**Kick-off memo: bare hexacopter frame for 14 inch propellers**

Our customer supplies airframes to drone builders, who add their own motors, electronics, battery and payload. They need a six-rotor frame that travels with its arms off and is rebuilt in the field. Plan for 150 frames a year.

**Size and mass**
- Neighbouring 14 inch propellers clear each other by at least 25 mm.
- At most 950 mm across and 55 mm high, without the builder's equipment.
- At most 1.5 kg bare.

**Loads**
- Rated payload 7 kg, highest 7.5 kg, hung from the underside.
- Take-off mass up to 13.5 kg. Each motor position must bear twice its hover thrust.
- Outdoor use, with rotor vibration and occasional damp.

**Field work**
- Each arm comes off and goes back with one hand tool, without opening the centre of the frame.
- A refitted arm returns its motor to the same level within 0.5 degrees.
- A motor can be changed without disturbing that level.
- Each motor's three leads, up to 4 mm thick, run protected along the arm.

**Builders' equipment**
- Motors: M3 screws on circles of 19, 25 or 30 mm, or M4 on 30 mm; bodies up to 45 mm in diameter.
- Flight controller and video transmitter: M3 on squares of 20, 25.5 or 30.5 mm.
- Camera: 19 mm wide, M2 side screws 8 mm apart, tilting from level to at least 40 degrees up.
- Three panel-mounted battery plugs: openings 9 by 22.5 mm, M2.5 screws 33.5 mm apart.
- Battery held by 25 mm straps.
- One video aerial on an SMA bulkhead socket, and one two-ended radio aerial, both at the tail.

Processes and suppliers are open. Please show how each target is met, and say plainly which ones still need a test.

## Design

**What the rotors ask of the frame**

In a regular hexagon, neighbouring motors are as far apart as each is from the centre. A 14 inch propeller is 355.6 mm across, so a 25 mm gap needs a radius of at least 380.6 mm. I take 385 mm, or 770 mm between opposite motors. A larger radius would only lengthen the arms and raise their bending load.

Hover thrust is 13.5 kg × 9.81 / 6 = 22 N a motor, so each position must bear 44 N. The highest payload pulls down with 7.5 × 9.81 = 74 N.

**Arms and centre: the options**

| Choice | Option | Result |
|---|---|---|
| Arm section | Flat strip, 25 × 3 mm | Same 75 mm² as the tube, but I = 56 mm⁴ |
| | Tube 20 × 18 mm | I = 2,700 mm⁴ |
| | **Tube 25 × 23 mm** | I = 5,440 mm⁴, and room for the leads |
| Arm material | Aluminium tube | 61 g each against 35 g: six add about 156 g and use up the mass limit |
| | **Carbon fibre tube** | Chosen |
| Centre | One 4 mm plate | No protected bay; bends far more |
| | **Two 2 mm plates, 30 mm apart** | Clamps tie them into a deep box |
| Arm removal | Folding hinge | 0.1 mm of play over a 30 mm hinge gives 0.9 mm at the motor, and the leads must flex |
| | Split clamp straight on the tube | Several screws to loosen, and the level is lost each time |
| | **Plug-in sleeve with key** | One screw, and the level repeats |

The 30 mm bay follows from the arm: a 25.5 mm seat with 2.25 mm of metal above and below.

**A root joint that one screw locks**

An aluminium sleeve is bonded into each tube. Its 25.4 mm journal slides into a two-part clamp until it meets the end wall. The clamp halves are bolted face to face, so plate thickness has no effect on the seat.

One M3 screw, reached through a 24 mm window in the top plate, pulls the journal up into the seat. It turns in a steel clinch nut.

- Pull at 1 N m: 1 / (0.2 × 0.003) = 1,670 N.
- Holding moment about the journal's outer end: 1,670 N × 14.5 mm = 24 N m.
- Applied moment there: 44 N × 272 mm = 12 N m.
- Sleeve's spigot, 22.8 mm outside and 20 mm inside: 12,000 / 475 mm³ = 25 MPa.
- Tube where the spigot ends: 44 N × 236 mm / 435 mm³ = 24 MPa.

A 3 mm key pin enters a 3.06 mm keyway. That is 0.03 mm each way at 12.7 mm radius, or 0.14 degrees, so two fittings differ by at most about 0.3 degrees.

**Holding a motor without drilling the tube**

At each tip, two split clamps stand 45 mm apart between an upper and a lower plate. Four M3 screws from below, at 0.6 N m, give 1 kN each. Two clamps with two halves each then hold 2 × 2 × 2,000 N × 0.2 × 12.5 mm = 20 N m against twist, taking friction as 0.2.

The motor plate has six screws of its own. It lifts off to take a motor while the clamps stay tight. There is 5.5 mm between plate and tube for the motor's screw heads.

With all the thrust taken at the motor's axis, half of it acts 22.5 mm from a clamp line: 22 × 22.5 = 495 N mm. Across that axis the holes leave 19.6 mm of net width, 3 mm thick (29 mm³), so that is 17 MPa.

A motor up to 39 mm across stands between the two middle screws. For larger ones, up to 49 mm, these two are left out and the four corner screws hold the plate.

**The leads' way into the bay**

Leads pass down through a loop at the motor plate's end, into the open tube, through the 20 mm bores of sleeve and clamp, and into the bay. The clinch nut's closed cap keeps the lock screw's tip off them and leaves 11.9 mm below it. The leads unplug in the bay before an arm is drawn out.

**Materials and processes at 150 frames a year**

| Pieces | Material | Process | What it asks of the shape |
|---|---|---|---|
| Top, bottom, camera and both motor plates | Phenolic laminate, 2 and 3 mm | Routed | Flat parts; reliefs where square tenons enter |
| Root and tip clamps | Aluminium 6061-T6 | Milled, anodised | In the root clamps, pockets open to the flanks, with rounded corners |
| Root sleeve | Aluminium 6061-T6 | Turned, milled | Round body; keyway and nut seat cut afterwards |
| Aerial fork | PA12 | Printed | Slopes and crush ribs need no tool |

This volume is too small for dies or moulds. Bought parts are the plain 300 mm tubes, M3 × 30 spacers, dowels, clinch nuts, M2.5 press nuts and M3 cap screws. All the frame's own screws take a 2.5 mm key.

**Places for the builder's equipment**

The top plate has the 30.5 mm square. Diagonal slots in the bottom plate take squares from 20 to 30.5 mm, in the middle and again towards the tail. Strap slots are 31 mm long. Camera plates stand 19.3 mm apart at the nose, with a 45 degree tilt slot. Plug windows and the aerial fork are at the tail.

**Assembly and service**

1. Press key pins and dowels into the lower root clamps, add the upper halves, and bolt them to the bottom plate from below.
2. Fit the spacers, push the fork over the tail pair, and stand the camera plates in their slots.
3. Press the plug nuts into the top plate and screw it down.
4. Press a clinch nut into each sleeve, bond the tube on, slide the arm home and lock it.
5. Screw the motor plates and lower plates to their clamp halves. Tighten these on the tubes with the frame upside down and the screw heads of all six motor plates on one flat table, which sets the common level.

All screws except the lock screws get thread locker. The lock screws have captive spring washers.

**Check against the brief**

| Target | Verdict |
|---|---|
| Propeller gap 25 mm | Met: 385 − 355.6 = 29.4 mm |
| 950 mm across, 55 mm high | Met: 863 mm and 48 mm, over bumpers and screw heads |
| 1.5 kg | To be tested: centre 604 g, six arms of 121 g and lock screws give an estimated 1.34 kg |
| 7 kg rated, 7.5 kg highest payload | To be tested (see below) |
| Twice hover thrust | To be tested: root joint, tube and motor plate have margin by hand (24 against 12 N m; 25 MPa in the sleeve, 24 in the tube and 17 in the motor plate, against handbook strengths of about 240, 400 and 100 MPa); the centre plates need a proof load |
| Arm off with one tool | Met: one screw |
| Level within 0.5 degrees | Met: about 0.3 degrees between extremes |
| Motor change keeps level | Met: the tube clamps stay tight |
| Three 4 mm leads | Met: 11.9 mm free at the narrowest place |
| Motor patterns, 45 mm bodies | Met; above 39 mm the middle screws are left out |
| Controller and transmitter squares | Met; 25.5 mm only on the bottom plate |
| Camera, plugs, straps, aerials | Met; tilt is 45 degrees |
| Vibration and damp | Not met: the arms lack a second hold, and the plates' phenolic laminate takes up damp (see below). To be tested: an arm's first resonance, with the builder's motor on it, must be compared with rotor speed |

**Trade-offs and open points**

- The bottom plate is the weak spot. Only 3.3 mm of laminate remains between each side strap slot and the plate's edge. No sum here covers that strip at 74 N, so it needs a proof test before release.
- One screw holds each arm. That makes removal quick, but nothing else stops the arm sliding out, so the screw belongs on the pre-flight check. A screw can still work loose in the air, so before release each arm must get a second hold that keeps it in without the screw, opens by hand and is proven under vibration. The model still lacks this second hold.
- Root screws press on the laminate with 1,670 N / 15.7 mm² = 106 MPa under their heads, and the tip screws, which hold the motors level, with 1,000 N / 15.7 mm² = 64 MPa. Loss of tension over time must be tested on both before release.
- Phenolic laminate takes up water, swells and loses strength, so it doesn't suit a frame that meets damp. Before release, all the plates must change to glass-epoxy laminate. That adds about 200 cm³ × 0.5 g/cm³ = 100 g, which makes about 1.44 kg in all. The model still has phenolic plates.

design.py (build123d, millimetres) builds the pieces and their assembly, and ends with product, the parts list, where each made piece names the folder of its shop programs. Its other words: bodies: what moves as one, the first standing still; joins: how the copies of a body hold; joints: a tree, each at 0 in the pose drawn; after: joints that move first; holds_by: the pair that keeps a setting, or hand, or load; stops: copies that meet at the end of a range; order: each copy with the way it comes from, and how far; show: about six seconds of the product at work; comes_out: pulls right out; carries: the load of its use; yearly: how many are made in a year; spec: the ratings, loads, sizes and flows of such a product; tools: tool points with their payload.

FILE: design.py
"""Six-arm frame for 14 inch propellers, with removable arms. It is sold bare: motors, electronics and battery are the buyer's."""
import math

from build123d import *


# Layout: the nose points to +y, and two arms lie along x
WHEELBASE = 770
MOTOR_R = WHEELBASE / 2
ARM_ANGLES = range(0, 360, 60)
BAY = 30  # between the centre plates
MOUNT_GAP = 36  # between the plates of a motor mount: leaves 5.5 over the tube for a motor's M4 cap head and washer
PLATE_T = 2
MOUNT_T = 3  # the plates of a motor mount

# M3 fasteners
M3, M3_PITCH, M3_CORE, M3_CLEAR = 3, 0.5, 2.5, 3.2
HEAD_D, HEAD_H, KEY_AF, KEY_DEPTH = 5.5, 3, 2.5, 1.65  # ISO 4762
SHORT_SCREW_L, ROOT_SCREW_L, TIP_SCREW_L = 8, 25, 30
MOUTH_D = 3.6  # the countersunk lead-in of a screw's hole in metal
SPACER_D, SPACER_THREAD = 5, 10
WASHER_D, WASHER_T = 6, 0.5  # conical spring washer NF E 25-511 Z3, ribbed toward the head and smooth below; drawn pressed flat

# Blind clinch nut BS-M3-2: the lock screw's thread, in steel, above a closed cap that the motor's leads pass
CLINCH_HOLE_D, CLINCH_BODY_D, CLINCH_BODY_H, CLINCH_CAP_D, CLINCH_L, CLINCH_THREAD_L = 4.25, 6.35, 3.2, 3.8, 9.6, 5.3
CLINCH_SHANK_D, CLINCH_SHANK_L = CLINCH_HOLE_D + 0.05, 1.4  # its ribbed ring presses the wall into a groove of the shank; drawn plain

# Broaching nuts KF2-M2.5 for the battery plugs, whose screws pull them into their seats
PLUG_THREAD, PLUG_THREAD_PITCH, PRESS_HOLE_D = 2.5, 0.45, 4.2
PRESS_SHANK_D, PRESS_SHANK_L = PRESS_HOLE_D + 0.08, 1.5  # the knurl stands out to 4.68 and cuts its own grooves; drawn plain
PRESS_NUT_D, PRESS_NUT_H = 5.56, 1.5

# Outline of the centre plates
HUB_R, HUB_END_W, HUB_CORNER_R = 121, 36, 1.5
WAIST, FLANK_ANGLE, WAIST_FILLET = 102, 18, 30
SHOULDER_Y = 113.5
TAB_W, NOSE_Y, NOSE_CORNER_R = 60, 123.5, 2
TAIL_ROOT_W, TAIL_W, TAIL_Y, TAIL_CHAMFER = 62, 57.5, -133.5, 3
NOTCH_X, NOTCH_Y = 35.5, 110  # a notch lies between each tab and the shoulder beside it

# Openings of the top plate
ROOT_R, ROOT_WINDOW_D = 98.5, 24
ROOT_SCREWS_ALONG, CLAMP_SCREWS_ACROSS = 28, 32
STACK, SMALL_STACK = 30.5, 20  # flight controller and video transmitter squares; 25.5 lies between them
CENTRE_SLOT = (8, 32)
WIDE_SLOT, WIDE_SLOT_X, WIDE_SLOT_R = (8, 30), 32, 2.5
ROW_Y = 42  # of the strap slots and the cable holes
STRAP_SLOT, STRAP_SLOT_X = (5, 31), 18
SIDE_SLOT, SIDE_SLOT_X = (6, 31), 79
CABLE_HOLE_D, CABLE_HOLE_X = 22, 49
CROSS_X, CROSS_Y = 57, 77
CROSS_FROM, CROSS_TO, CROSS_SHORT_TO = 9.5, 16.5, 15
NOSE_HOLE = (16, 119)
PLUG_WINDOW, PLUG_CORNER_R, PLUG_PITCH, PLUG_Y, PLUG_SCREWS = (9, 22.5), 1.2, 20, -109, 33.5  # for panel-mounted battery plugs
TAIL_SPACER = (10, -129)

# Openings of the bottom plate
VIDEO_Y = -78
VENT, VENT_R, VENT_ANGLE, VENT_X, VENT_CORNER_R = (27, 36), 65.5, 30, 72, 3
DROP_SLOT, DROP_HOLE_D, DROP_HOLE_X = (9, 40), 27, 51  # under the top plate's centre slot and rear cable holes

# Camera plates, for a 19 mm micro camera on M2 screws
CAMERA_GAP, CAMERA_Y = 19.3, 109
TENON_L, TENON_PITCH = 6, 12.5
TENON_PLAY, TENON_LEAD_IN = 0.25, 0.4  # takes sheet that is 0.15 over
RELIEF_W, RELIEF_L = 1.6, 4.2
CHEEK_L, CHEEK_CORNER_R = 27, 1
CAMERA_PIVOT, CAMERA_HOLE_D, TILT_R, TILT_RANGE = 5, 2.2, 8, 45

# Arm tubes: plain lengths of stock carbon tube, without holes
TUBE_D = 25
TUBE_WALL, TUBE_L, TUBE_CHAMFER = 1, 300, 0.3

# Root clamps: four screws from below (1 N m) hold two halves face to face on the bottom plate, so the seat's size doesn't depend on the plates
ROOT_L, ROOT_W, ROOT_CORNER_R, SEAM_CHAMFER = 38, 38, 2, 0.3
ROOT_SEAT_D, ROOT_SEAT_L, WIRE_WAY_D, LEAD_IN = 25.5, 36, 20, 0.5
POCKET_L, POCKET_Y, POCKET_DEPTH, POCKET_R = 21, 13, 10, 3.5  # lighten both flanks of each half
PILOT, PILOT_H, PILOT_PLAY, PILOT_CHAMFER = (32, 10), 3, 0.1, 0.3  # locates and clocks the lower half in the bottom plate
LOCK_HOLE_D = 3.4

# ISO 2338 dowels, pressed through the lower half: two, flush with its pocket floors, line up the upper half, and a third, flush with the pilot's underside, is the key that keeps the arm upright
DOWEL_D, DOWEL_L, DOWEL_CHAMFER = 3, 8, 0.3
DOWEL_PILOT_D, DOWEL_PRESS_D, DOWEL_SLIDE_D = 2.8, 2.98, 3.05
KEY_X = -12.5  # from the lock screw

# Root sleeves: the spigot is bonded into the tube, and the journal slides in the root clamp.
# The lock screw (1 N m) pulls the journal up into the seat with 1.7 kN, which holds it there to 24 N m of root bending.
JOURNAL_D = ROOT_SEAT_D - 0.1  # drawn as the arm slides in; tightening closes the play at the top
SPIGOT_D, SPIGOT_L = TUBE_D - 2 * TUBE_WALL - 0.2, 36  # leaves 0.1 all round for the epoxy
SPIGOT_ROOT_R, SLEEVE_CHAMFER = 0.4, 0.4
KEYWAY_W, KEYWAY_L, KEYWAY_FLARE = DOWEL_D + 0.06, 7, 1  # the arm repeats its level within 0.15 degrees
PUNCH_HOLE_D, CLINCH_SEAT_Z = 7, WIRE_WAY_D / 2 + 0.1  # the clinch nut and its punch go in from below, onto a spot face

# Motor mounts: four screws from below (0.6 N m) squeeze two clamps onto the tube, with all six motor plates lying on one flat table.
# Six short screws hold the motor plate. It lifts off alone to take its motor, and the clamps stay tight and level.
# A motor up to 39 across (size 3214) stands between the two middle screws; under one up to 49 these are left out, and the four corner screws hold the plate.
TIP_CLAMP_PITCH, TIP_CLAMP_T, TIP_CHAMFER = 45, 7, 0.5
SPLIT = 0.4  # left between two halves, so that their screws squeeze even a tube that is 0.1 under size
PLATE_THREAD_L, CLAMP_THREAD_L = 6.5, 10.5  # in the upper half, from above and from below
MOUNT_W, MOUNT_SWELL_D, MOUNT_BLEND_R, MOUNT_CORNER_R = 39, 48, 15, 0.5
MOUNT_END = (TIP_CLAMP_PITCH + TIP_CLAMP_T) / 2
BUMPER_X, BUMPER_R, BUMPER_CORNER_R = 46.5, 29, 7
LOOP, LOOP_X, LOOP_R = (13, 26.5), 35, 3
SHAFT_HOLE_D = 10
MOTOR_SLOTS, MOTOR_PCD_MIN, MOTOR_PCD_MAX, M4_CLEAR = 8, 19, 30, 4.2  # motors on circles of 19, 25 and 30
LOWER_WINDOW, LOWER_WINDOW_R = (36, 33), 3  # lightens the lower plate
TUBE_PAST_CLAMP = 2

# Aerial fork: it is pushed over the tail spacers and stands between the plates
FORK_SLEEVE_D, FORK_BORE_D = 8.5, SPACER_D + 0.5
RIBS, RIB_D, RIB_GRIP_D = 3, 1, SPACER_D - 0.1  # crush ribs in each bore
PRONG_X, PRONG_ANGLE, PRONG_T, PRONG_L, PRONG_EDGE_R = 5.7, 17, 4, 27.5, 1.2
PRONG_ROOT_Z, NECK_H, NECK_R, EYE_Z, EYE_D, EYE_HOLE_D = (6, 28), 5, 1.5, 13, 8, 4
SEAT_Y, SEAT_Z, SEAT_SLOPE, SEAT_L, SEAT_T, SMA_HOLE_D = 8.7, 17, 65, 15, 2.5, 6.5  # SMA bulkhead socket
SMA_WAY_D, SMA_WAY_L = 10.5, 25  # kept free behind the seat for the socket's hexagon and ferrule

# Places that follow from the sizes
AXIS_Z = HEAD_H + MOUNT_T + MOUNT_GAP / 2  # the frame stands on the heads of the screws under its motor mounts
ROOT_STOP = ROOT_R + ROOT_L / 2 - ROOT_SEAT_L
TUBE_START = MOTOR_R + MOUNT_END + TUBE_PAST_CLAMP - TUBE_L
JOURNAL_L = TUBE_START - ROOT_STOP
SLEEVE_HOLE = ROOT_R - ROOT_STOP
TIP_CLAMP_XS = (-TIP_CLAMP_PITCH / 2, TIP_CLAMP_PITCH / 2)
TIP_SCREW_YS = (-CLAMP_SCREWS_ACROSS / 2, CLAMP_SCREWS_ACROSS / 2)
TIP_SCREWS = [(x, y) for x in TIP_CLAMP_XS for y in TIP_SCREW_YS]
MOUNT_SCREWS = TIP_SCREWS + [(x, 0) for x in TIP_CLAMP_XS]
DOWELS = [(0, k * CLAMP_SCREWS_ACROSS / 2) for k in (-1, 1)]


def turned(x, y, angle):
    c, s = math.cos(math.radians(angle)), math.sin(math.radians(angle))
    return x * c - y * s, x * s + y * c


def pair(x, y):
    return [(x, y), (-x, y)]


def four(x, y):
    return [(x, y), (-x, y), (-x, -y), (x, -y)]


CLAMP_SCREWS = four(ROOT_SCREWS_ALONG / 2, CLAMP_SCREWS_ACROSS / 2)
ROOTS = [turned(ROOT_R, 0, a) for a in ARM_ANGLES]
ROOT_SCREWS = [turned(ROOT_R + x, y, a) for a in ARM_ANGLES for x, y in CLAMP_SCREWS]
SPACERS = pair(CROSS_X, 0) + pair(*TAIL_SPACER)
PLUGS = [(k * PLUG_PITCH, PLUG_Y) for k in (-1, 0, 1)]
PRESS_NUTS = [(x, y + k * PLUG_SCREWS / 2) for x, y in PLUGS for k in (-1, 1)]
CHEEKS = pair((CAMERA_GAP + PLATE_T) / 2, CAMERA_Y)
MORTISES = [(x, y + k * TENON_PITCH / 2) for x, y in CHEEKS for k in (-1, 1)]
SPARE_HOLES = four(STACK / 2, STACK / 2) + pair(*NOSE_HOLE) + [(0, CROSS_Y)]
CROSS_SLOTS = [((0, CROSS_Y), a, CROSS_TO) for a in (0, 90, 180, 270)] + [
    ((x, 0), a, CROSS_SHORT_TO if a == inward else CROSS_TO) for x, inward in ((CROSS_X, 180), (-CROSS_X, 0)) for a in (0, 90, 180, 270)]


def corners_at(sketch, points):
    return [min(sketch.vertices(), key=lambda v: math.dist((v.X, v.Y), p)) for p in points]


def hub_outline():
    """Six arm ends with hollow flanks between them, and a notched tab at nose and tail."""
    flank, half = math.tan(math.radians(FLANK_ANGLE)), math.radians(30)
    run = (HUB_R * math.cos(half) + HUB_END_W / 2 * math.sin(half) - WAIST) / (math.cos(half) - flank * math.sin(half))
    hollow = (HUB_R - run, HUB_END_W / 2 + run * flank)
    hollows = [hollow, turned(hollow[0], -hollow[1], 60)]
    ends = [(HUB_R, HUB_END_W / 2), turned(HUB_R, -HUB_END_W / 2, 60)]
    shoulder = [(2 * (HUB_R - SHOULDER_Y * math.cos(half)), SHOULDER_Y), (NOTCH_X, SHOULDER_Y)]
    quarter = [ends[0], *hollows, ends[1], *shoulder, (NOTCH_X, NOTCH_Y)]
    tail = [(TAIL_W / 2, TAIL_Y), (TAIL_ROOT_W / 2, -NOTCH_Y)]
    right = [*tail, *[(x, -y) for x, y in reversed(quarter)], *quarter, (TAB_W / 2, NOTCH_Y), (TAB_W / 2, NOSE_Y)]
    with BuildSketch() as outline:
        Polygon(*right, *[(-x, y) for x, y in reversed(right)], align=None)
        for tab_x, y in ((TAB_W / 2, NOTCH_Y), (TAIL_ROOT_W / 2, -NOTCH_Y)):
            with Locations(*pair((tab_x + NOTCH_X) / 2, y)):
                Circle((NOTCH_X - tab_x) / 2, mode=Mode.SUBTRACT)
        fillet(corners_at(outline, [p for point in hollows for p in four(*point)]), WAIST_FILLET)
        fillet(corners_at(outline, [p for point in ends + shoulder for p in four(*point)]), HUB_CORNER_R)
        fillet(corners_at(outline, pair(TAB_W / 2, NOSE_Y)), NOSE_CORNER_R)
        chamfer(corners_at(outline, pair(*tail[0])), TAIL_CHAMFER)
    return outline.sketch


def long_slot(size):
    with BuildSketch() as slot:
        SlotOverall(size[1], size[0], rotation=90)
    return slot.sketch


def screw_slot(start, end):
    """A slot for an M3 screw along x, between two distances from the origin."""
    with BuildSketch() as slot:
        with Locations(((start + end) / 2, 0)):
            SlotCenterToCenter(end - start, M3_CLEAR)
    return slot.sketch


def mortise():
    """The slot for a camera plate's tenon, relieved at both ends for its square corners."""
    with BuildSketch() as slot:
        Rectangle(PLATE_T + TENON_PLAY, TENON_L + TENON_PLAY)
        with GridLocations(0, TENON_L + TENON_PLAY - RELIEF_W, 1, 2):
            SlotOverall(RELIEF_L, RELIEF_W)
    return slot.sketch


def plug_window():
    with BuildSketch() as window:
        SlotOverall(PLUG_WINDOW[1], PLUG_WINDOW[0], rotation=90)
        Rectangle(PLUG_WINDOW[0], PLUG_WINDOW[1] / 2, align=(Align.CENTER, Align.MAX))
        fillet(window.vertices().group_by(Axis.Y)[0], PLUG_CORNER_R)
    return window.sketch


def vents():
    """The two windows of the bottom plate behind the front arms."""
    with BuildSketch() as windows:
        with PolarLocations(VENT_R, 2, VENT_ANGLE, 180 - 2 * VENT_ANGLE, endpoint=True):
            Rectangle(*VENT)
        Rectangle(2 * VENT_X, 2 * HUB_R, mode=Mode.INTERSECT)
        fillet(windows.vertices(), VENT_CORNER_R)
    return windows.sketch


def stack_slot():
    return screw_slot(SMALL_STACK / math.sqrt(2), STACK / math.sqrt(2))


def pilot_outline(play=0):
    """A lower root clamp's pilot; with play, its slot in the bottom plate."""
    with BuildSketch() as outline:
        SlotOverall(PILOT[0] + play, PILOT[1] + play)
    return outline.sketch


def centre_plate():
    """What the top and the bottom plate have in common."""
    with BuildSketch() as plate:
        add(hub_outline())
        with Locations(*ROOT_SCREWS, *SPACERS):
            Circle(M3_CLEAR / 2, mode=Mode.SUBTRACT)
        with Locations(*four(SIDE_SLOT_X, ROW_Y)):
            add(long_slot(SIDE_SLOT), mode=Mode.SUBTRACT)
        with Locations(*MORTISES):
            add(mortise(), mode=Mode.SUBTRACT)
    return plate.sketch


def make_top_plate():
    with BuildPart() as plate:
        extrude(centre_plate(), PLATE_T)
        with BuildSketch():
            add(long_slot(CENTRE_SLOT))
            with Locations(*ROOTS):
                Circle(ROOT_WINDOW_D / 2)
            with Locations(*four(CABLE_HOLE_X, ROW_Y)):
                Circle(CABLE_HOLE_D / 2)
            with Locations(*four(STRAP_SLOT_X, ROW_Y)):
                add(long_slot(STRAP_SLOT))
            with Locations(*pair(WIDE_SLOT_X, 0)):
                RectangleRounded(*WIDE_SLOT, WIDE_SLOT_R)
            for centre, angle, end in CROSS_SLOTS:
                with Locations(Location(centre, angle)):
                    add(screw_slot(CROSS_FROM, end))
            with Locations(*PLUGS):
                add(plug_window())
        extrude(amount=PLATE_T, mode=Mode.SUBTRACT)
        with Locations(*SPARE_HOLES):
            Hole(M3_CLEAR / 2)
        with Locations(*PRESS_NUTS):
            Hole(PRESS_HOLE_D / 2)
    return plate.part


def make_bottom_plate():
    with BuildPart() as plate:
        extrude(centre_plate(), PLATE_T)
        with BuildSketch():
            add(long_slot(DROP_SLOT))
            add(vents())
            with PolarLocations(ROOT_R, len(ARM_ANGLES)):
                add(pilot_outline(PILOT_PLAY))
            with Locations(*pair(DROP_HOLE_X, -ROW_Y)):
                Circle(DROP_HOLE_D / 2)
            with Locations((0, 0), (0, VIDEO_Y)), PolarLocations(0, 4, 45):  # flight controller and video transmitter
                add(stack_slot())
        extrude(amount=PLATE_T, mode=Mode.SUBTRACT)
    return plate.part


def cheek_outline():
    with BuildSketch() as outline:
        RectangleRounded(CHEEK_L, BAY, CHEEK_CORNER_R)
        with GridLocations(TENON_PITCH, 0, 2, 1):
            Rectangle(TENON_L, BAY + 2 * PLATE_T)
            with GridLocations(TENON_L + RELIEF_W, BAY, 2, 2):
                Circle(RELIEF_W / 2, mode=Mode.SUBTRACT)
        levels = outline.vertices().group_by(Axis.Y)
        chamfer(levels[0] + levels[-1], TENON_LEAD_IN)
    return outline.sketch


def tilt_slot():
    """The camera's second screw runs in it, behind the pivot."""
    with BuildSketch() as slot:
        with BuildLine():
            path = CenterArc((CAMERA_PIVOT, 0), TILT_R, 180, TILT_RANGE)
        SlotArc(path, CAMERA_HOLE_D)
    return slot.sketch


def make_camera_plate():
    with BuildPart() as plate:
        extrude(cheek_outline(), PLATE_T)
        extrude(tilt_slot(), PLATE_T, dir=(0, 0, 1), mode=Mode.SUBTRACT)
        with Locations((CAMERA_PIVOT, 0)):
            Hole(CAMERA_HOLE_D / 2)
    return plate.part


def root_outline():
    with BuildSketch() as outline:
        RectangleRounded(ROOT_L, ROOT_W, ROOT_CORNER_R)
    return outline.sketch


def flank_pocket():
    """It is open to the flank."""
    with BuildSketch() as pocket:
        with Locations((0, POCKET_Y)):
            RectangleRounded(POCKET_L, 4 * POCKET_R, POCKET_R, align=(Align.CENTER, Align.MIN))
    return pocket.sketch


def root_half(screw_hole_d, dowel_hole_d):
    """Half a root clamp over the tube's axis, x outward, with the face for its centre plate on top."""
    with BuildPart() as half:
        extrude(root_outline(), BAY / 2)
        chamfer(half.edges().group_by(Axis.Z)[0], SEAM_CHAMFER)
        with BuildSketch(Plane.XY.offset(BAY / 2)):
            with PolarLocations(0, 2):
                add(flank_pocket())
        extrude(amount=-POCKET_DEPTH, mode=Mode.SUBTRACT)
        with Locations(Plane.YZ.offset(ROOT_L / 2)):
            CounterSinkHole(ROOT_SEAT_D / 2, ROOT_SEAT_D / 2 + LEAD_IN, ROOT_SEAT_L, 90)
            Hole(WIRE_WAY_D / 2, ROOT_L)
        with Locations(Plane.XY.offset(BAY / 2), Plane.XY.reverse()), Locations(*CLAMP_SCREWS):
            CounterSinkHole(screw_hole_d / 2, MOUTH_D / 2, BAY / 2, 90)
        with Locations(Plane.XY.reverse()), Locations(*DOWELS):
            CounterSinkHole(dowel_hole_d / 2, dowel_hole_d / 2 + DOWEL_CHAMFER, BAY / 2, 90)
    return half.part


def make_upper_root_clamp():
    """Its corner holes are tapped right through, for a screw from each plate."""
    with BuildPart() as clamp:
        add(root_half(M3, DOWEL_SLIDE_D))
        with Locations((0, 0, BAY / 2)):
            CounterSinkHole(LOCK_HOLE_D / 2, MOUTH_D / 2, BAY / 2, 90)
    return clamp.part


def make_lower_root_clamp():
    with BuildPart() as clamp:
        add(root_half(M3_CLEAR, DOWEL_PRESS_D))
        with BuildSketch(Plane.XY.offset(BAY / 2)):
            add(pilot_outline())
        extrude(amount=PILOT_H)
        chamfer(clamp.edges().group_by(Axis.Z)[-1], PILOT_CHAMFER)
        with Locations((KEY_X, 0, BAY / 2 + PILOT_H)):
            CounterSinkHole(DOWEL_PRESS_D / 2, DOWEL_PRESS_D / 2 + DOWEL_CHAMFER, DOWEL_L, 90)
    return clamp.part


def make_arm_tube():
    with BuildPart() as tube:
        with BuildSketch(Plane.YZ):
            Circle(TUBE_D / 2)
            Circle(TUBE_D / 2 - TUBE_WALL, mode=Mode.SUBTRACT)
        extrude(amount=TUBE_L)
        chamfer(tube.edges().filter_by(GeomType.CIRCLE).group_by(SortBy.RADIUS)[0], TUBE_CHAMFER)
    return tube.part


def keyway():
    """Open to the sleeve's end, where it flares."""
    with BuildSketch() as slot:
        SlotOverall(2 * KEYWAY_L, KEYWAY_W)
        Polygon((KEYWAY_FLARE + KEYWAY_W / 2, 0), (0, KEYWAY_FLARE + KEYWAY_W / 2), (0, -KEYWAY_FLARE - KEYWAY_W / 2), align=None)
    return slot.sketch


def make_root_sleeve():
    """Along x from its inner end; the clinch nut is at the top, the keyway at the bottom."""
    with BuildPart() as sleeve:
        with BuildSketch(Plane.YZ):
            Circle(JOURNAL_D / 2)
        extrude(amount=JOURNAL_L)
        with BuildSketch(Plane.YZ.offset(JOURNAL_L)):
            Circle(SPIGOT_D / 2)
        extrude(amount=SPIGOT_L)
        with Locations(Plane.YZ):
            Hole(WIRE_WAY_D / 2)
        rims = sleeve.edges().filter_by(GeomType.CIRCLE).group_by(Axis.X)
        chamfer(rims[0] + rims[-1], SLEEVE_CHAMFER)
        fillet(sleeve.edges().filter_by(GeomType.CIRCLE).filter_by_position(Axis.X, JOURNAL_L - 1, JOURNAL_L + 1).sort_by(SortBy.RADIUS)[0], SPIGOT_ROOT_R)
        extrude(keyway(), JOURNAL_D, dir=(0, 0, -1), mode=Mode.SUBTRACT)
        with Locations((SLEEVE_HOLE, 0, CLINCH_SEAT_Z)):
            Cylinder(PUNCH_HOLE_D / 2, JOURNAL_D, align=(Align.CENTER, Align.CENTER, Align.MAX), mode=Mode.SUBTRACT)
            Hole(CLINCH_HOLE_D / 2)
    return sleeve.part


def tip_clamp_outline():
    with BuildSketch() as outline:
        with Locations((0, SPLIT / 2)):
            Rectangle(MOUNT_W, (MOUNT_GAP - SPLIT) / 2, align=(Align.CENTER, Align.MIN))
        Circle(TUBE_D / 2, mode=Mode.SUBTRACT)
        chamfer(outline.vertices().group_by(Axis.Y)[0], TIP_CHAMFER)
    return outline.sketch


def tip_half(screw_hole_d):
    """Half a tip clamp; the tube lies along z, and the plate on the side of +y. The thread in its middle ends at the seat."""
    with BuildPart() as half:
        extrude(tip_clamp_outline(), TIP_CLAMP_T / 2, both=True)
        with Locations(Plane.ZX.offset(MOUNT_GAP / 2)):
            CounterSinkHole(M3 / 2, MOUTH_D / 2, MOUNT_GAP / 2, 90)
            with Locations(*[(0, y) for y in TIP_SCREW_YS]):
                CounterSinkHole(screw_hole_d / 2, MOUTH_D / 2, MOUNT_GAP / 2, 90)
    return half.part


def make_tip_clamp():
    """The upper half: each outer hole is tapped from above for the motor plate, and from below for the screw that squeezes the tube."""
    with BuildPart() as clamp:
        add(tip_half(M3_CORE))
        for face, depth in ((Plane.ZX.offset(MOUNT_GAP / 2), PLATE_THREAD_L), (Plane.ZX.offset(SPLIT / 2).reverse(), CLAMP_THREAD_L)):
            with Locations(face), Locations(*[(0, y) for y in TIP_SCREW_YS]):
                CounterSinkHole(M3 / 2, MOUTH_D / 2, depth, 90)
    return clamp.part


def make_lower_tip_clamp():
    with BuildPart() as clamp:
        add(tip_half(M3_CLEAR))
    return clamp.part


def mount_outline(bumper):
    """A strip that swells round the motor, x outward; with a bumper, it runs on to a rounded end."""
    with BuildSketch() as outline:
        with Locations((-MOUNT_END, 0)):
            Rectangle(MOUNT_END + (BUMPER_X - BUMPER_R if bumper else MOUNT_END), MOUNT_W, align=(Align.MIN, Align.CENTER))
        if bumper:
            with Locations((BUMPER_X - BUMPER_R, 0)):
                Circle(BUMPER_R)
            Rectangle(4 * BUMPER_X, MOUNT_W, mode=Mode.INTERSECT)
            fillet(outline.vertices().filter_by(lambda v: v.X > MOUNT_END and math.isclose(abs(v.Y), MOUNT_W / 2)), BUMPER_CORNER_R)
        fillet(outline.vertices().filter_by(lambda v: math.isclose(abs(v.X), MOUNT_END)), MOUNT_CORNER_R)
        Circle(MOUNT_SWELL_D / 2)
        fillet(corners_at(outline, four(math.sqrt(MOUNT_SWELL_D**2 - MOUNT_W**2) / 2, MOUNT_W / 2)), MOUNT_BLEND_R)
    return outline.sketch


def motor_slot():
    """For M3 screws on circles of 19 to 30; its outer end also takes M4."""
    with BuildSketch() as slot:
        add(screw_slot(MOTOR_PCD_MIN / 2, MOTOR_PCD_MAX / 2))
        with Locations((MOTOR_PCD_MAX / 2, 0)):
            Circle(M4_CLEAR / 2)
    return slot.sketch


def make_motor_plate():
    with BuildPart() as plate:
        extrude(mount_outline(bumper=True), MOUNT_T)
        with BuildSketch():
            with PolarLocations(0, MOTOR_SLOTS):
                add(motor_slot())
            with Locations((LOOP_X, 0)):
                RectangleRounded(*LOOP, LOOP_R)
        extrude(amount=MOUNT_T, mode=Mode.SUBTRACT)
        Hole(SHAFT_HOLE_D / 2)
        with Locations(*MOUNT_SCREWS):
            Hole(M3_CLEAR / 2)
    return plate.part


def make_lower_motor_plate():
    with BuildPart() as plate:
        extrude(mount_outline(bumper=False), MOUNT_T)
        with BuildSketch():
            RectangleRounded(*LOWER_WINDOW, LOWER_WINDOW_R)
        extrude(amount=MOUNT_T, mode=Mode.SUBTRACT)
        with Locations(*MOUNT_SCREWS):
            Hole(M3_CLEAR / 2)
    return plate.part


def make_aerial_fork():
    """Two sleeves for the tail spacers, a sloping seat for the video aerial and two prongs whose eyes hold the radio aerial."""
    prong = Plane((PRONG_X, 0, 0), x_dir=(*turned(0, -1, PRONG_ANGLE), 0), z_dir=(*turned(-1, 0, PRONG_ANGLE), 0))
    neck = [(PRONG_L - math.sqrt(EYE_D**2 - NECK_H**2) / 2, EYE_Z + k * NECK_H / 2) for k in (-1, 1)]  # where the prong's edges run into its eye
    seat = Plane((0, -SEAT_Y, SEAT_Z), x_dir=(1, 0, 0), z_dir=(0, *turned(0, 1, SEAT_SLOPE)))
    seat_ends = [k * SEAT_L / 2 for k in (-1, 1)]
    seat_side = [(PRONG_X + (SEAT_Y - s * math.cos(math.radians(SEAT_SLOPE))) * math.tan(math.radians(PRONG_ANGLE)), s) for s in seat_ends]
    with BuildPart() as fork:
        with BuildSketch(prong) as profile:
            with BuildLine():
                Polyline(neck[1], (0, PRONG_ROOT_Z[1]), (0, PRONG_ROOT_Z[0]), neck[0])
                ThreePointArc(neck[0], (PRONG_L + EYE_D / 2, EYE_Z), neck[1])
            make_face()
            fillet(profile.vertices().group_by(Axis.X)[-1], NECK_R)
        extrude(amount=PRONG_T / 2, both=True)
        fillet(fork.edges().filter_by(prong).filter_by(Axis.Z, reverse=True), PRONG_EDGE_R)
        with Locations(prong), Locations((PRONG_L, EYE_Z)):
            Hole(EYE_HOLE_D / 2)
        with BuildSketch():
            with Locations((TAIL_SPACER[0], 0)):
                Circle(FORK_SLEEVE_D / 2)
        extrude(amount=BAY)
        with BuildSketch():
            with Locations((TAIL_SPACER[0], 0)):
                Circle(FORK_BORE_D / 2)
                with PolarLocations(FORK_BORE_D / 2, RIBS):
                    Circle(RIB_D / 2, mode=Mode.SUBTRACT)
        extrude(amount=BAY, mode=Mode.SUBTRACT)
        with Locations(Plane.XY.reverse()), Locations((TAIL_SPACER[0], 0)):
            CounterSinkHole(RIB_GRIP_D / 2, FORK_BORE_D / 2 + LEAD_IN, BAY, 60)
        mirror(about=Plane.YZ)
        with BuildSketch(seat.offset(-SEAT_T / 2)):
            Circle(SMA_WAY_D / 2)
        extrude(amount=-SMA_WAY_L, mode=Mode.SUBTRACT)
        with BuildSketch(seat):
            Polygon(*seat_side, *[(-x, s) for x, s in reversed(seat_side)], align=None)
            Circle(SMA_HOLE_D / 2, mode=Mode.SUBTRACT)
        extrude(amount=SEAT_T / 2, both=True)
    return fork.part


def make_cap_screw(length):
    with BuildPart() as screw:
        Cylinder(HEAD_D / 2, HEAD_H, align=(Align.CENTER, Align.CENTER, Align.MIN))
        chamfer(screw.edges().sort_by(Axis.Z)[-1], M3_PITCH / 2)
        Cylinder(M3 / 2, length, align=(Align.CENTER, Align.CENTER, Align.MAX))
        chamfer(screw.edges().sort_by(Axis.Z)[0], M3_PITCH * 0.7)
        with BuildSketch(Plane.XY.offset(HEAD_H)):
            RegularPolygon(KEY_AF / 2, 6, major_radius=False)
        extrude(amount=-KEY_DEPTH, mode=Mode.SUBTRACT)
    return screw.part


def make_lock_washer():
    with BuildPart() as washer:
        Cylinder(WASHER_D / 2, WASHER_T, align=(Align.CENTER, Align.CENTER, Align.MIN))
        Hole(M3 / 2)
    return washer.part


def make_clinch_nut():
    """Its shoulder is at z = 0, the shank above and the closed cap below."""
    with BuildPart() as nut:
        Cylinder(CLINCH_SHANK_D / 2, CLINCH_SHANK_L, align=(Align.CENTER, Align.CENTER, Align.MIN))
        Cylinder(CLINCH_BODY_D / 2, CLINCH_BODY_H, align=(Align.CENTER, Align.CENTER, Align.MAX))
        Cylinder(CLINCH_CAP_D / 2, CLINCH_L - CLINCH_SHANK_L, align=(Align.CENTER, Align.CENTER, Align.MAX))
        fillet(nut.edges().sort_by(Axis.Z)[0], CLINCH_CAP_D / 4)
        with Locations((0, 0, CLINCH_SHANK_L)):
            Hole(M3 / 2, CLINCH_THREAD_L)
    return nut.part


def make_press_nut():
    with BuildPart() as nut:
        Cylinder(PRESS_NUT_D / 2, PRESS_NUT_H, align=(Align.CENTER, Align.CENTER, Align.MIN))
        Cylinder(PRESS_SHANK_D / 2, PRESS_SHANK_L, align=(Align.CENTER, Align.CENTER, Align.MAX))
        Hole(PLUG_THREAD / 2)
    return nut.part


def make_dowel():
    with BuildPart() as dowel:
        Cylinder(DOWEL_D / 2, DOWEL_L, align=(Align.CENTER, Align.CENTER, Align.MIN))
        chamfer(dowel.edges().filter_by(GeomType.CIRCLE), DOWEL_CHAMFER)
    return dowel.part


def make_spacer():
    with BuildPart() as spacer:
        Cylinder(SPACER_D / 2, BAY)
        chamfer(spacer.edges().filter_by(GeomType.CIRCLE), M3_PITCH / 2)
        with Locations(Plane.XY.offset(BAY / 2), Plane.XY.reverse().offset(BAY / 2)):
            Hole(M3 / 2, SPACER_THREAD)
    return spacer.part


if __name__ == "__main__":
    hub = Pos(0, 0, AXIS_Z)
    arms = [hub * Rot(0, 0, a) for a in ARM_ANGLES]
    mounts = [arm * Pos(MOTOR_R, 0, 0) for arm in arms]
    over = Rot(180, 0, 0)
    facing_out = Location(Plane.YZ)
    top_plate, bottom_plate, camera_plate, fork = make_top_plate(), make_bottom_plate(), make_camera_plate(), make_aerial_fork()
    upper_clamp, lower_clamp, tube, sleeve = make_upper_root_clamp(), make_lower_root_clamp(), make_arm_tube(), make_root_sleeve()
    tip_clamp, lower_tip_clamp, motor_plate, lower_motor_plate = make_tip_clamp(), make_lower_tip_clamp(), make_motor_plate(), make_lower_motor_plate()
    short_screw, root_screw, tip_screw = make_cap_screw(SHORT_SCREW_L), make_cap_screw(ROOT_SCREW_L), make_cap_screw(TIP_SCREW_L)
    lock_washer, clinch_nut, press_nut, spacer, dowel = make_lock_washer(), make_clinch_nut(), make_press_nut(), make_spacer(), make_dowel()
    assembly = Compound(children=[
        hub * Pos(0, 0, -BAY / 2 - PLATE_T) * bottom_plate,  # Bottom plate-1
        hub * Pos(0, 0, BAY / 2) * top_plate,  # Top plate-1
        *[hub * Pos(x - PLATE_T / 2, y, 0) * facing_out * camera_plate for x, y in CHEEKS],  # Camera plate
        hub * Pos(0, TAIL_SPACER[1], -BAY / 2) * fork,  # Aerial fork-1
        *[hub * Pos(x, y, 0) * spacer for x, y in SPACERS],  # Spacer
        *[hub * Pos(x, y, BAY / 2) * over * press_nut for x, y in PRESS_NUTS],  # Press nut
        *[arm * Pos(ROOT_R, 0, 0) * upper_clamp for arm in arms],  # Upper root clamp
        *[arm * Pos(ROOT_R, 0, 0) * over * lower_clamp for arm in arms],  # Lower root clamp
        *[arm * Pos(ROOT_R + x, y, -BAY / 2 + POCKET_DEPTH) * dowel for arm in arms for x, y in DOWELS],  # Dowel
        *[arm * Pos(ROOT_R + KEY_X, 0, -BAY / 2 - PILOT_H) * dowel for arm in arms],  # Key pin
        *[hub * Pos(x, y, BAY / 2 + PLATE_T) * short_screw for x, y in ROOT_SCREWS + SPACERS],  # Top screw
        *[hub * Pos(x, y, -BAY / 2 - PLATE_T) * over * root_screw for x, y in ROOT_SCREWS],  # Root screw
        *[hub * Pos(x, y, -BAY / 2 - PLATE_T) * over * short_screw for x, y in SPACERS],  # Bottom screw
        *[arm * Pos(ROOT_R, 0, BAY / 2) * lock_washer for arm in arms],  # Lock washer
        *[arm * Pos(ROOT_R, 0, BAY / 2 + WASHER_T) * short_screw for arm in arms],  # Lock screw
        *[arm * Pos(TUBE_START, 0, 0) * tube for arm in arms],  # Arm tube
        *[arm * Pos(ROOT_STOP, 0, 0) * sleeve for arm in arms],  # Root sleeve
        *[arm * Pos(ROOT_R, 0, CLINCH_SEAT_Z) * clinch_nut for arm in arms],  # Clinch nut
        *[mount * Pos(x, 0, 0) * facing_out * tip_clamp for mount in mounts for x in TIP_CLAMP_XS],  # Tip clamp
        *[mount * Pos(x, 0, 0) * over * facing_out * lower_tip_clamp for mount in mounts for x in TIP_CLAMP_XS],  # Lower tip clamp
        *[mount * Pos(0, 0, MOUNT_GAP / 2) * motor_plate for mount in mounts],  # Motor plate
        *[mount * Pos(0, 0, -MOUNT_GAP / 2 - MOUNT_T) * lower_motor_plate for mount in mounts],  # Lower motor plate
        *[mount * Pos(x, y, MOUNT_GAP / 2 + MOUNT_T) * short_screw for mount in mounts for x, y in MOUNT_SCREWS],  # Motor plate screw
        *[mount * Pos(x, 0, -MOUNT_GAP / 2 - MOUNT_T) * over * short_screw for mount in mounts for x in TIP_CLAMP_XS],  # Lower plate screw
        *[mount * Pos(x, y, -MOUNT_GAP / 2 - MOUNT_T) * over * tip_screw for mount in mounts for x, y in TIP_SCREWS],  # Tip screw
    ])

UP, DOWN = [0, 0, 1], [0, 0, -1]
ARMS = {k: [*turned(1, 0, a), 0] for k, a in enumerate(ARM_ANGLES, 1)}  # the way that each arm points
UNLOCKED = (SHORT_SCREW_L + PLATE_T) / M3_PITCH * 360
ARM_OUT = 80
GLASS_EPOXY = "phenolic laminate"
SHEEN, BLACK = "#8292b4 plastic", "#22252d plastic"
ALUMINIUM = "aluminium 6061-T6"
SEMS_SCREW = f"socket cap screw M3 x {SHORT_SCREW_L}, class 12.9, with captive conical spring washer NF E 25-511 Z3"
SHORT_SCREW = {"bought": f"ISO4762 M3x{SHORT_SCREW_L}", "finish": "blackened steel"}
ARM_PIECES = {"Root sleeve": 1, "Clinch nut": 1, "Arm tube": 1, "Tip clamp": 2, "Lower tip clamp": 2, "Motor plate": 1, "Lower motor plate": 1,
              "Motor plate screw": 6, "Lower plate screw": 2, "Tip screw": 4}  # copies in each arm


def copies(piece, first, last):
    return [f"{piece}-{n}" for n in range(first, last + 1)]


def of_arm(piece, k, each=1):
    return copies(piece, (k - 1) * each + 1, k * each)


def root_steps(k):
    return [
        {"group": f"root clamp {k}", "steps": [
            {"put": of_arm("Lower root clamp", k)},
            {"put": of_arm("Key pin", k), "from": DOWN, "travel": 15},
            {"put": of_arm("Dowel", k, 2), "from": UP, "travel": 15},
            {"put": of_arm("Upper root clamp", k), "from": UP, "travel": 15},
        ]},
        {"put": [f"@root clamp {k}"], "from": UP, "travel": 15},
        {"put": of_arm("Root screw", k, 4), "from": DOWN, "travel": 30},
    ]


def half_mount_steps(k, plate, clamp, screw, side):
    """A plate with its two clamp halves is screwed together aside, and goes onto the tube as one."""
    name, screws = f"{plate.lower()} {k}", of_arm(screw, k, ARM_PIECES[screw])
    return [
        {"group": name, "steps": [
            {"put": of_arm(plate, k)},
            {"put": of_arm(clamp, k, 2), "from": [-v for v in side], "travel": 10},
            {"put": screws, "from": side, "travel": 15},
        ]},
        {"put": [f"@{name}"], "from": side, "travel": 25},
    ]


def arm_steps(k):
    return [
        {"group": f"arm {k}", "steps": [
            {"put": of_arm("Root sleeve", k)},
            {"put": of_arm("Clinch nut", k), "from": DOWN, "travel": 30},
            {"put": of_arm("Arm tube", k), "from": ARMS[k], "travel": 45},
        ]},
        {"put": [f"@arm {k}"], "from": ARMS[k], "travel": 60},
        {"put": of_arm("Lock screw", k) + of_arm("Lock washer", k), "from": UP, "travel": 15},
        *half_mount_steps(k, "Motor plate", "Tip clamp", "Motor plate screw", UP),
        *half_mount_steps(k, "Lower motor plate", "Lower tip clamp", "Lower plate screw", DOWN),
        {"put": of_arm("Tip screw", k, 4), "from": DOWN, "travel": 35},
    ]


product = {
    "name": "14 inch hexacopter frame",
    "yearly": 150,
    "pieces": {
        "Top plate": {"folder": "top_plate", "material": GLASS_EPOXY, "finish": SHEEN},
        "Bottom plate": {"folder": "bottom_plate", "material": GLASS_EPOXY, "finish": BLACK},
        "Camera plate": {"folder": "camera_plate", "material": GLASS_EPOXY, "finish": BLACK},
        "Motor plate": {"folder": "motor_plate", "material": GLASS_EPOXY, "finish": SHEEN},
        "Lower motor plate": {"folder": "lower_motor_plate", "material": GLASS_EPOXY, "finish": BLACK},
        "Root sleeve": {"folder": "root_sleeve", "material": ALUMINIUM, "finish": "aluminium"},
        "Upper root clamp": {"folder": "upper_root_clamp", "material": ALUMINIUM, "finish": "#707e9c anodised aluminium"},
        "Lower root clamp": {"folder": "lower_root_clamp", "material": ALUMINIUM, "finish": "#707e9c anodised aluminium"},
        "Tip clamp": {"folder": "tip_clamp", "material": ALUMINIUM, "finish": "#f2efe6 anodised aluminium"},
        "Lower tip clamp": {"folder": "lower_tip_clamp", "material": ALUMINIUM, "finish": "#f2efe6 anodised aluminium"},
        "Aerial fork": {"folder": "aerial_fork", "material": "PA12", "finish": "black plastic"},
        "Arm tube": {"bought": f"roll-wrapped 3K twill carbon fibre tube {TUBE_D} x {TUBE_D - 2 * TUBE_WALL} x {TUBE_L}", "material": "carbon fibre",
                     "finish": "black carbon fibre", "grams": 35},
        "Spacer": {"bought": "round aluminium spacer M3 x 30, tapped at both ends", "material": ALUMINIUM, "finish": "black anodised aluminium", "grams": 1.2,
                   "threads": [{"male": False, "d": M3, "pitch": M3_PITCH, "from": [0, 0, s * BAY / 2], "to": [0, 0, s * (BAY / 2 - SPACER_THREAD)]} for s in (1, -1)]},
        "Press nut": {"bought": "knurled broaching nut KF2-M2.5 for laminate", "material": "stainless steel 303", "finish": "stainless steel", "grams": 0.35,
                      "threads": [{"male": False, "d": PLUG_THREAD, "pitch": PLUG_THREAD_PITCH, "from": [0, 0, PRESS_NUT_H], "to": [0, 0, -PRESS_SHANK_L]}]},
        "Clinch nut": {"bought": "blind self-clinching nut BS-M3-2", "material": "stainless steel 303", "finish": "stainless steel", "grams": 1,
                       "threads": [{"male": False, "d": M3, "pitch": M3_PITCH, "from": [0, 0, CLINCH_SHANK_L], "to": [0, 0, CLINCH_SHANK_L - CLINCH_THREAD_L]}]},
        **{pin: {"bought": f"ISO2338 {DOWEL_D}x{DOWEL_L}", "finish": "stainless steel"} for pin in ("Dowel", "Key pin")},
        **{screw: SHORT_SCREW for screw in ("Top screw", "Bottom screw", "Motor plate screw", "Lower plate screw")},
        "Root screw": {"bought": f"ISO4762 M3x{ROOT_SCREW_L}", "finish": "blackened steel"},
        "Tip screw": {"bought": f"ISO4762 M3x{TIP_SCREW_L}", "finish": "blackened steel"},
        "Lock screw": {"bought": SEMS_SCREW, "material": "alloy steel 42CrMo4", "finish": "blackened steel", "grams": 0.9,
                       "threads": [{"male": True, "d": M3, "pitch": M3_PITCH, "from": [0, 0, -2 * WASHER_T], "to": [0, 0, -SHORT_SCREW_L]}]},
        "Lock washer": {"bought": SEMS_SCREW, "material": "spring steel", "finish": "blackened steel", "grams": 0.08},
    },
    "bodies": {
        "hub": ["Bottom plate-1", "Top plate-1"],
        **{f"arm {k}": [copy for piece, each in ARM_PIECES.items() for copy in of_arm(piece, k, each)] for k in ARMS},
        **{f"lock screw {k}": of_arm("Lock screw", k) + of_arm("Lock washer", k) for k in ARMS},
    },
    "joins": [
        *[[nut, "Top plate-1", "press"] for nut in copies("Press nut", 1, 6)],
        *[["Aerial fork-1", spacer, "press"] for spacer in copies("Spacer", 3, 4)],
        *[[pin, f"Lower root clamp-{k}", "press"] for k in ARMS for pin in of_arm("Dowel", k, 2) + of_arm("Key pin", k)],
        *[[f"Clinch nut-{k}", f"Root sleeve-{k}", "press"] for k in ARMS],
        *[[f"Root sleeve-{k}", f"Arm tube-{k}", "glue"] for k in ARMS],
        # The tip screws draw the halves of each tip clamp onto the tube with 2 kN: the two clamps hold 20 N m of twist by friction
    ],
    "joints": [
        *[{"name": f"lock {k}", "type": "screw", "on": f"arm {k}", "moves": f"lock screw {k}", "at": [*ROOTS[k - 1], AXIS_Z], "axis": UP,
           "pitch": M3_PITCH, "range": [0, UNLOCKED], "comes_out": True} for k in ARMS],
        *[{"name": f"arm slide {k}", "type": "slide", "on": "hub", "moves": f"arm {k}", "at": [*ROOTS[k - 1], AXIS_Z], "axis": way,
           "range": [0, ARM_OUT], "comes_out": True, "after": {f"lock {k}": UNLOCKED}, "holds_by": [f"Upper root clamp-{k}", f"Root sleeve-{k}"]} for k, way in ARMS.items()],
    ],
    "stops": [
        *[{"joint": f"lock {k}", "at": 0, "between": [f"Lock washer-{k}", f"Upper root clamp-{k}"]} for k in ARMS],
        *[{"joint": f"arm slide {k}", "at": 0, "between": [f"Root sleeve-{k}", f"Lower root clamp-{k}"]} for k in ARMS],
    ],
    "order": [
        {"put": ["Bottom plate-1"]},
        *[step for k in ARMS for step in root_steps(k)],
        *[step for n in range(1, len(SPACERS) + 1) for step in (
            {"put": [f"Spacer-{n}"], "from": UP, "travel": 20},
            {"put": [f"Bottom screw-{n}"], "from": DOWN, "travel": 15},
        )],
        {"put": ["Aerial fork-1"], "from": UP, "travel": 35},
        {"put": copies("Camera plate", 1, 2), "from": UP, "travel": 35},
        {"group": "top", "steps": [{"put": ["Top plate-1"]}, {"put": copies("Press nut", 1, 6), "from": DOWN, "travel": 10}]},
        {"put": ["@top"], "from": UP, "travel": 30},
        {"put": copies("Top screw", 1, 28), "from": UP, "travel": 15},
        *[step for k in ARMS for step in arm_steps(k)],
    ],
    "show": [
        {"move": {f"lock {k}": UNLOCKED for k in ARMS}, "seconds": 1.5},
        {"move": {f"arm slide {k}": ARM_OUT for k in ARMS}, "seconds": 1.5},
        {"move": {f"arm slide {k}": 0 for k in ARMS}, "seconds": 1.5},
        {"move": {f"lock {k}": 0 for k in ARMS}, "seconds": 1.5},
    ],
    # The frame has no drives or cables of its own. A motor's leads go down through the loop, along the tube, and out through sleeve and clamp into the bay;
    # no screw crosses this way, and the three leads unplug in the bay.
    "tools": [{"on": "Bottom plate-1", "at": [0, 0, AXIS_Z - BAY / 2 - PLATE_T], "payload_kg": 7}],
    "carries": [{"on": ["Bottom plate-1"], "newtons": 74}],  # the highest load, 7.5 kg
    "spec": {
        "size": [WHEELBASE + 2 * BUMPER_X, None, 50],
        "grams": 1300,
        "mates": [["Top plate-1", f"holes {STACK}"], ["Motor plate-1", f"PCD {MOTOR_PCD_MAX}"]],
        "loads": [{"on": "Motor plate-1", "newtons": 44, "way": UP, "at": [MOTOR_R, 0, AXIS_Z + MOUNT_GAP / 2 + MOUNT_T]}],  # twice a rotor's thrust in hover at 13.5 kg
    },
}
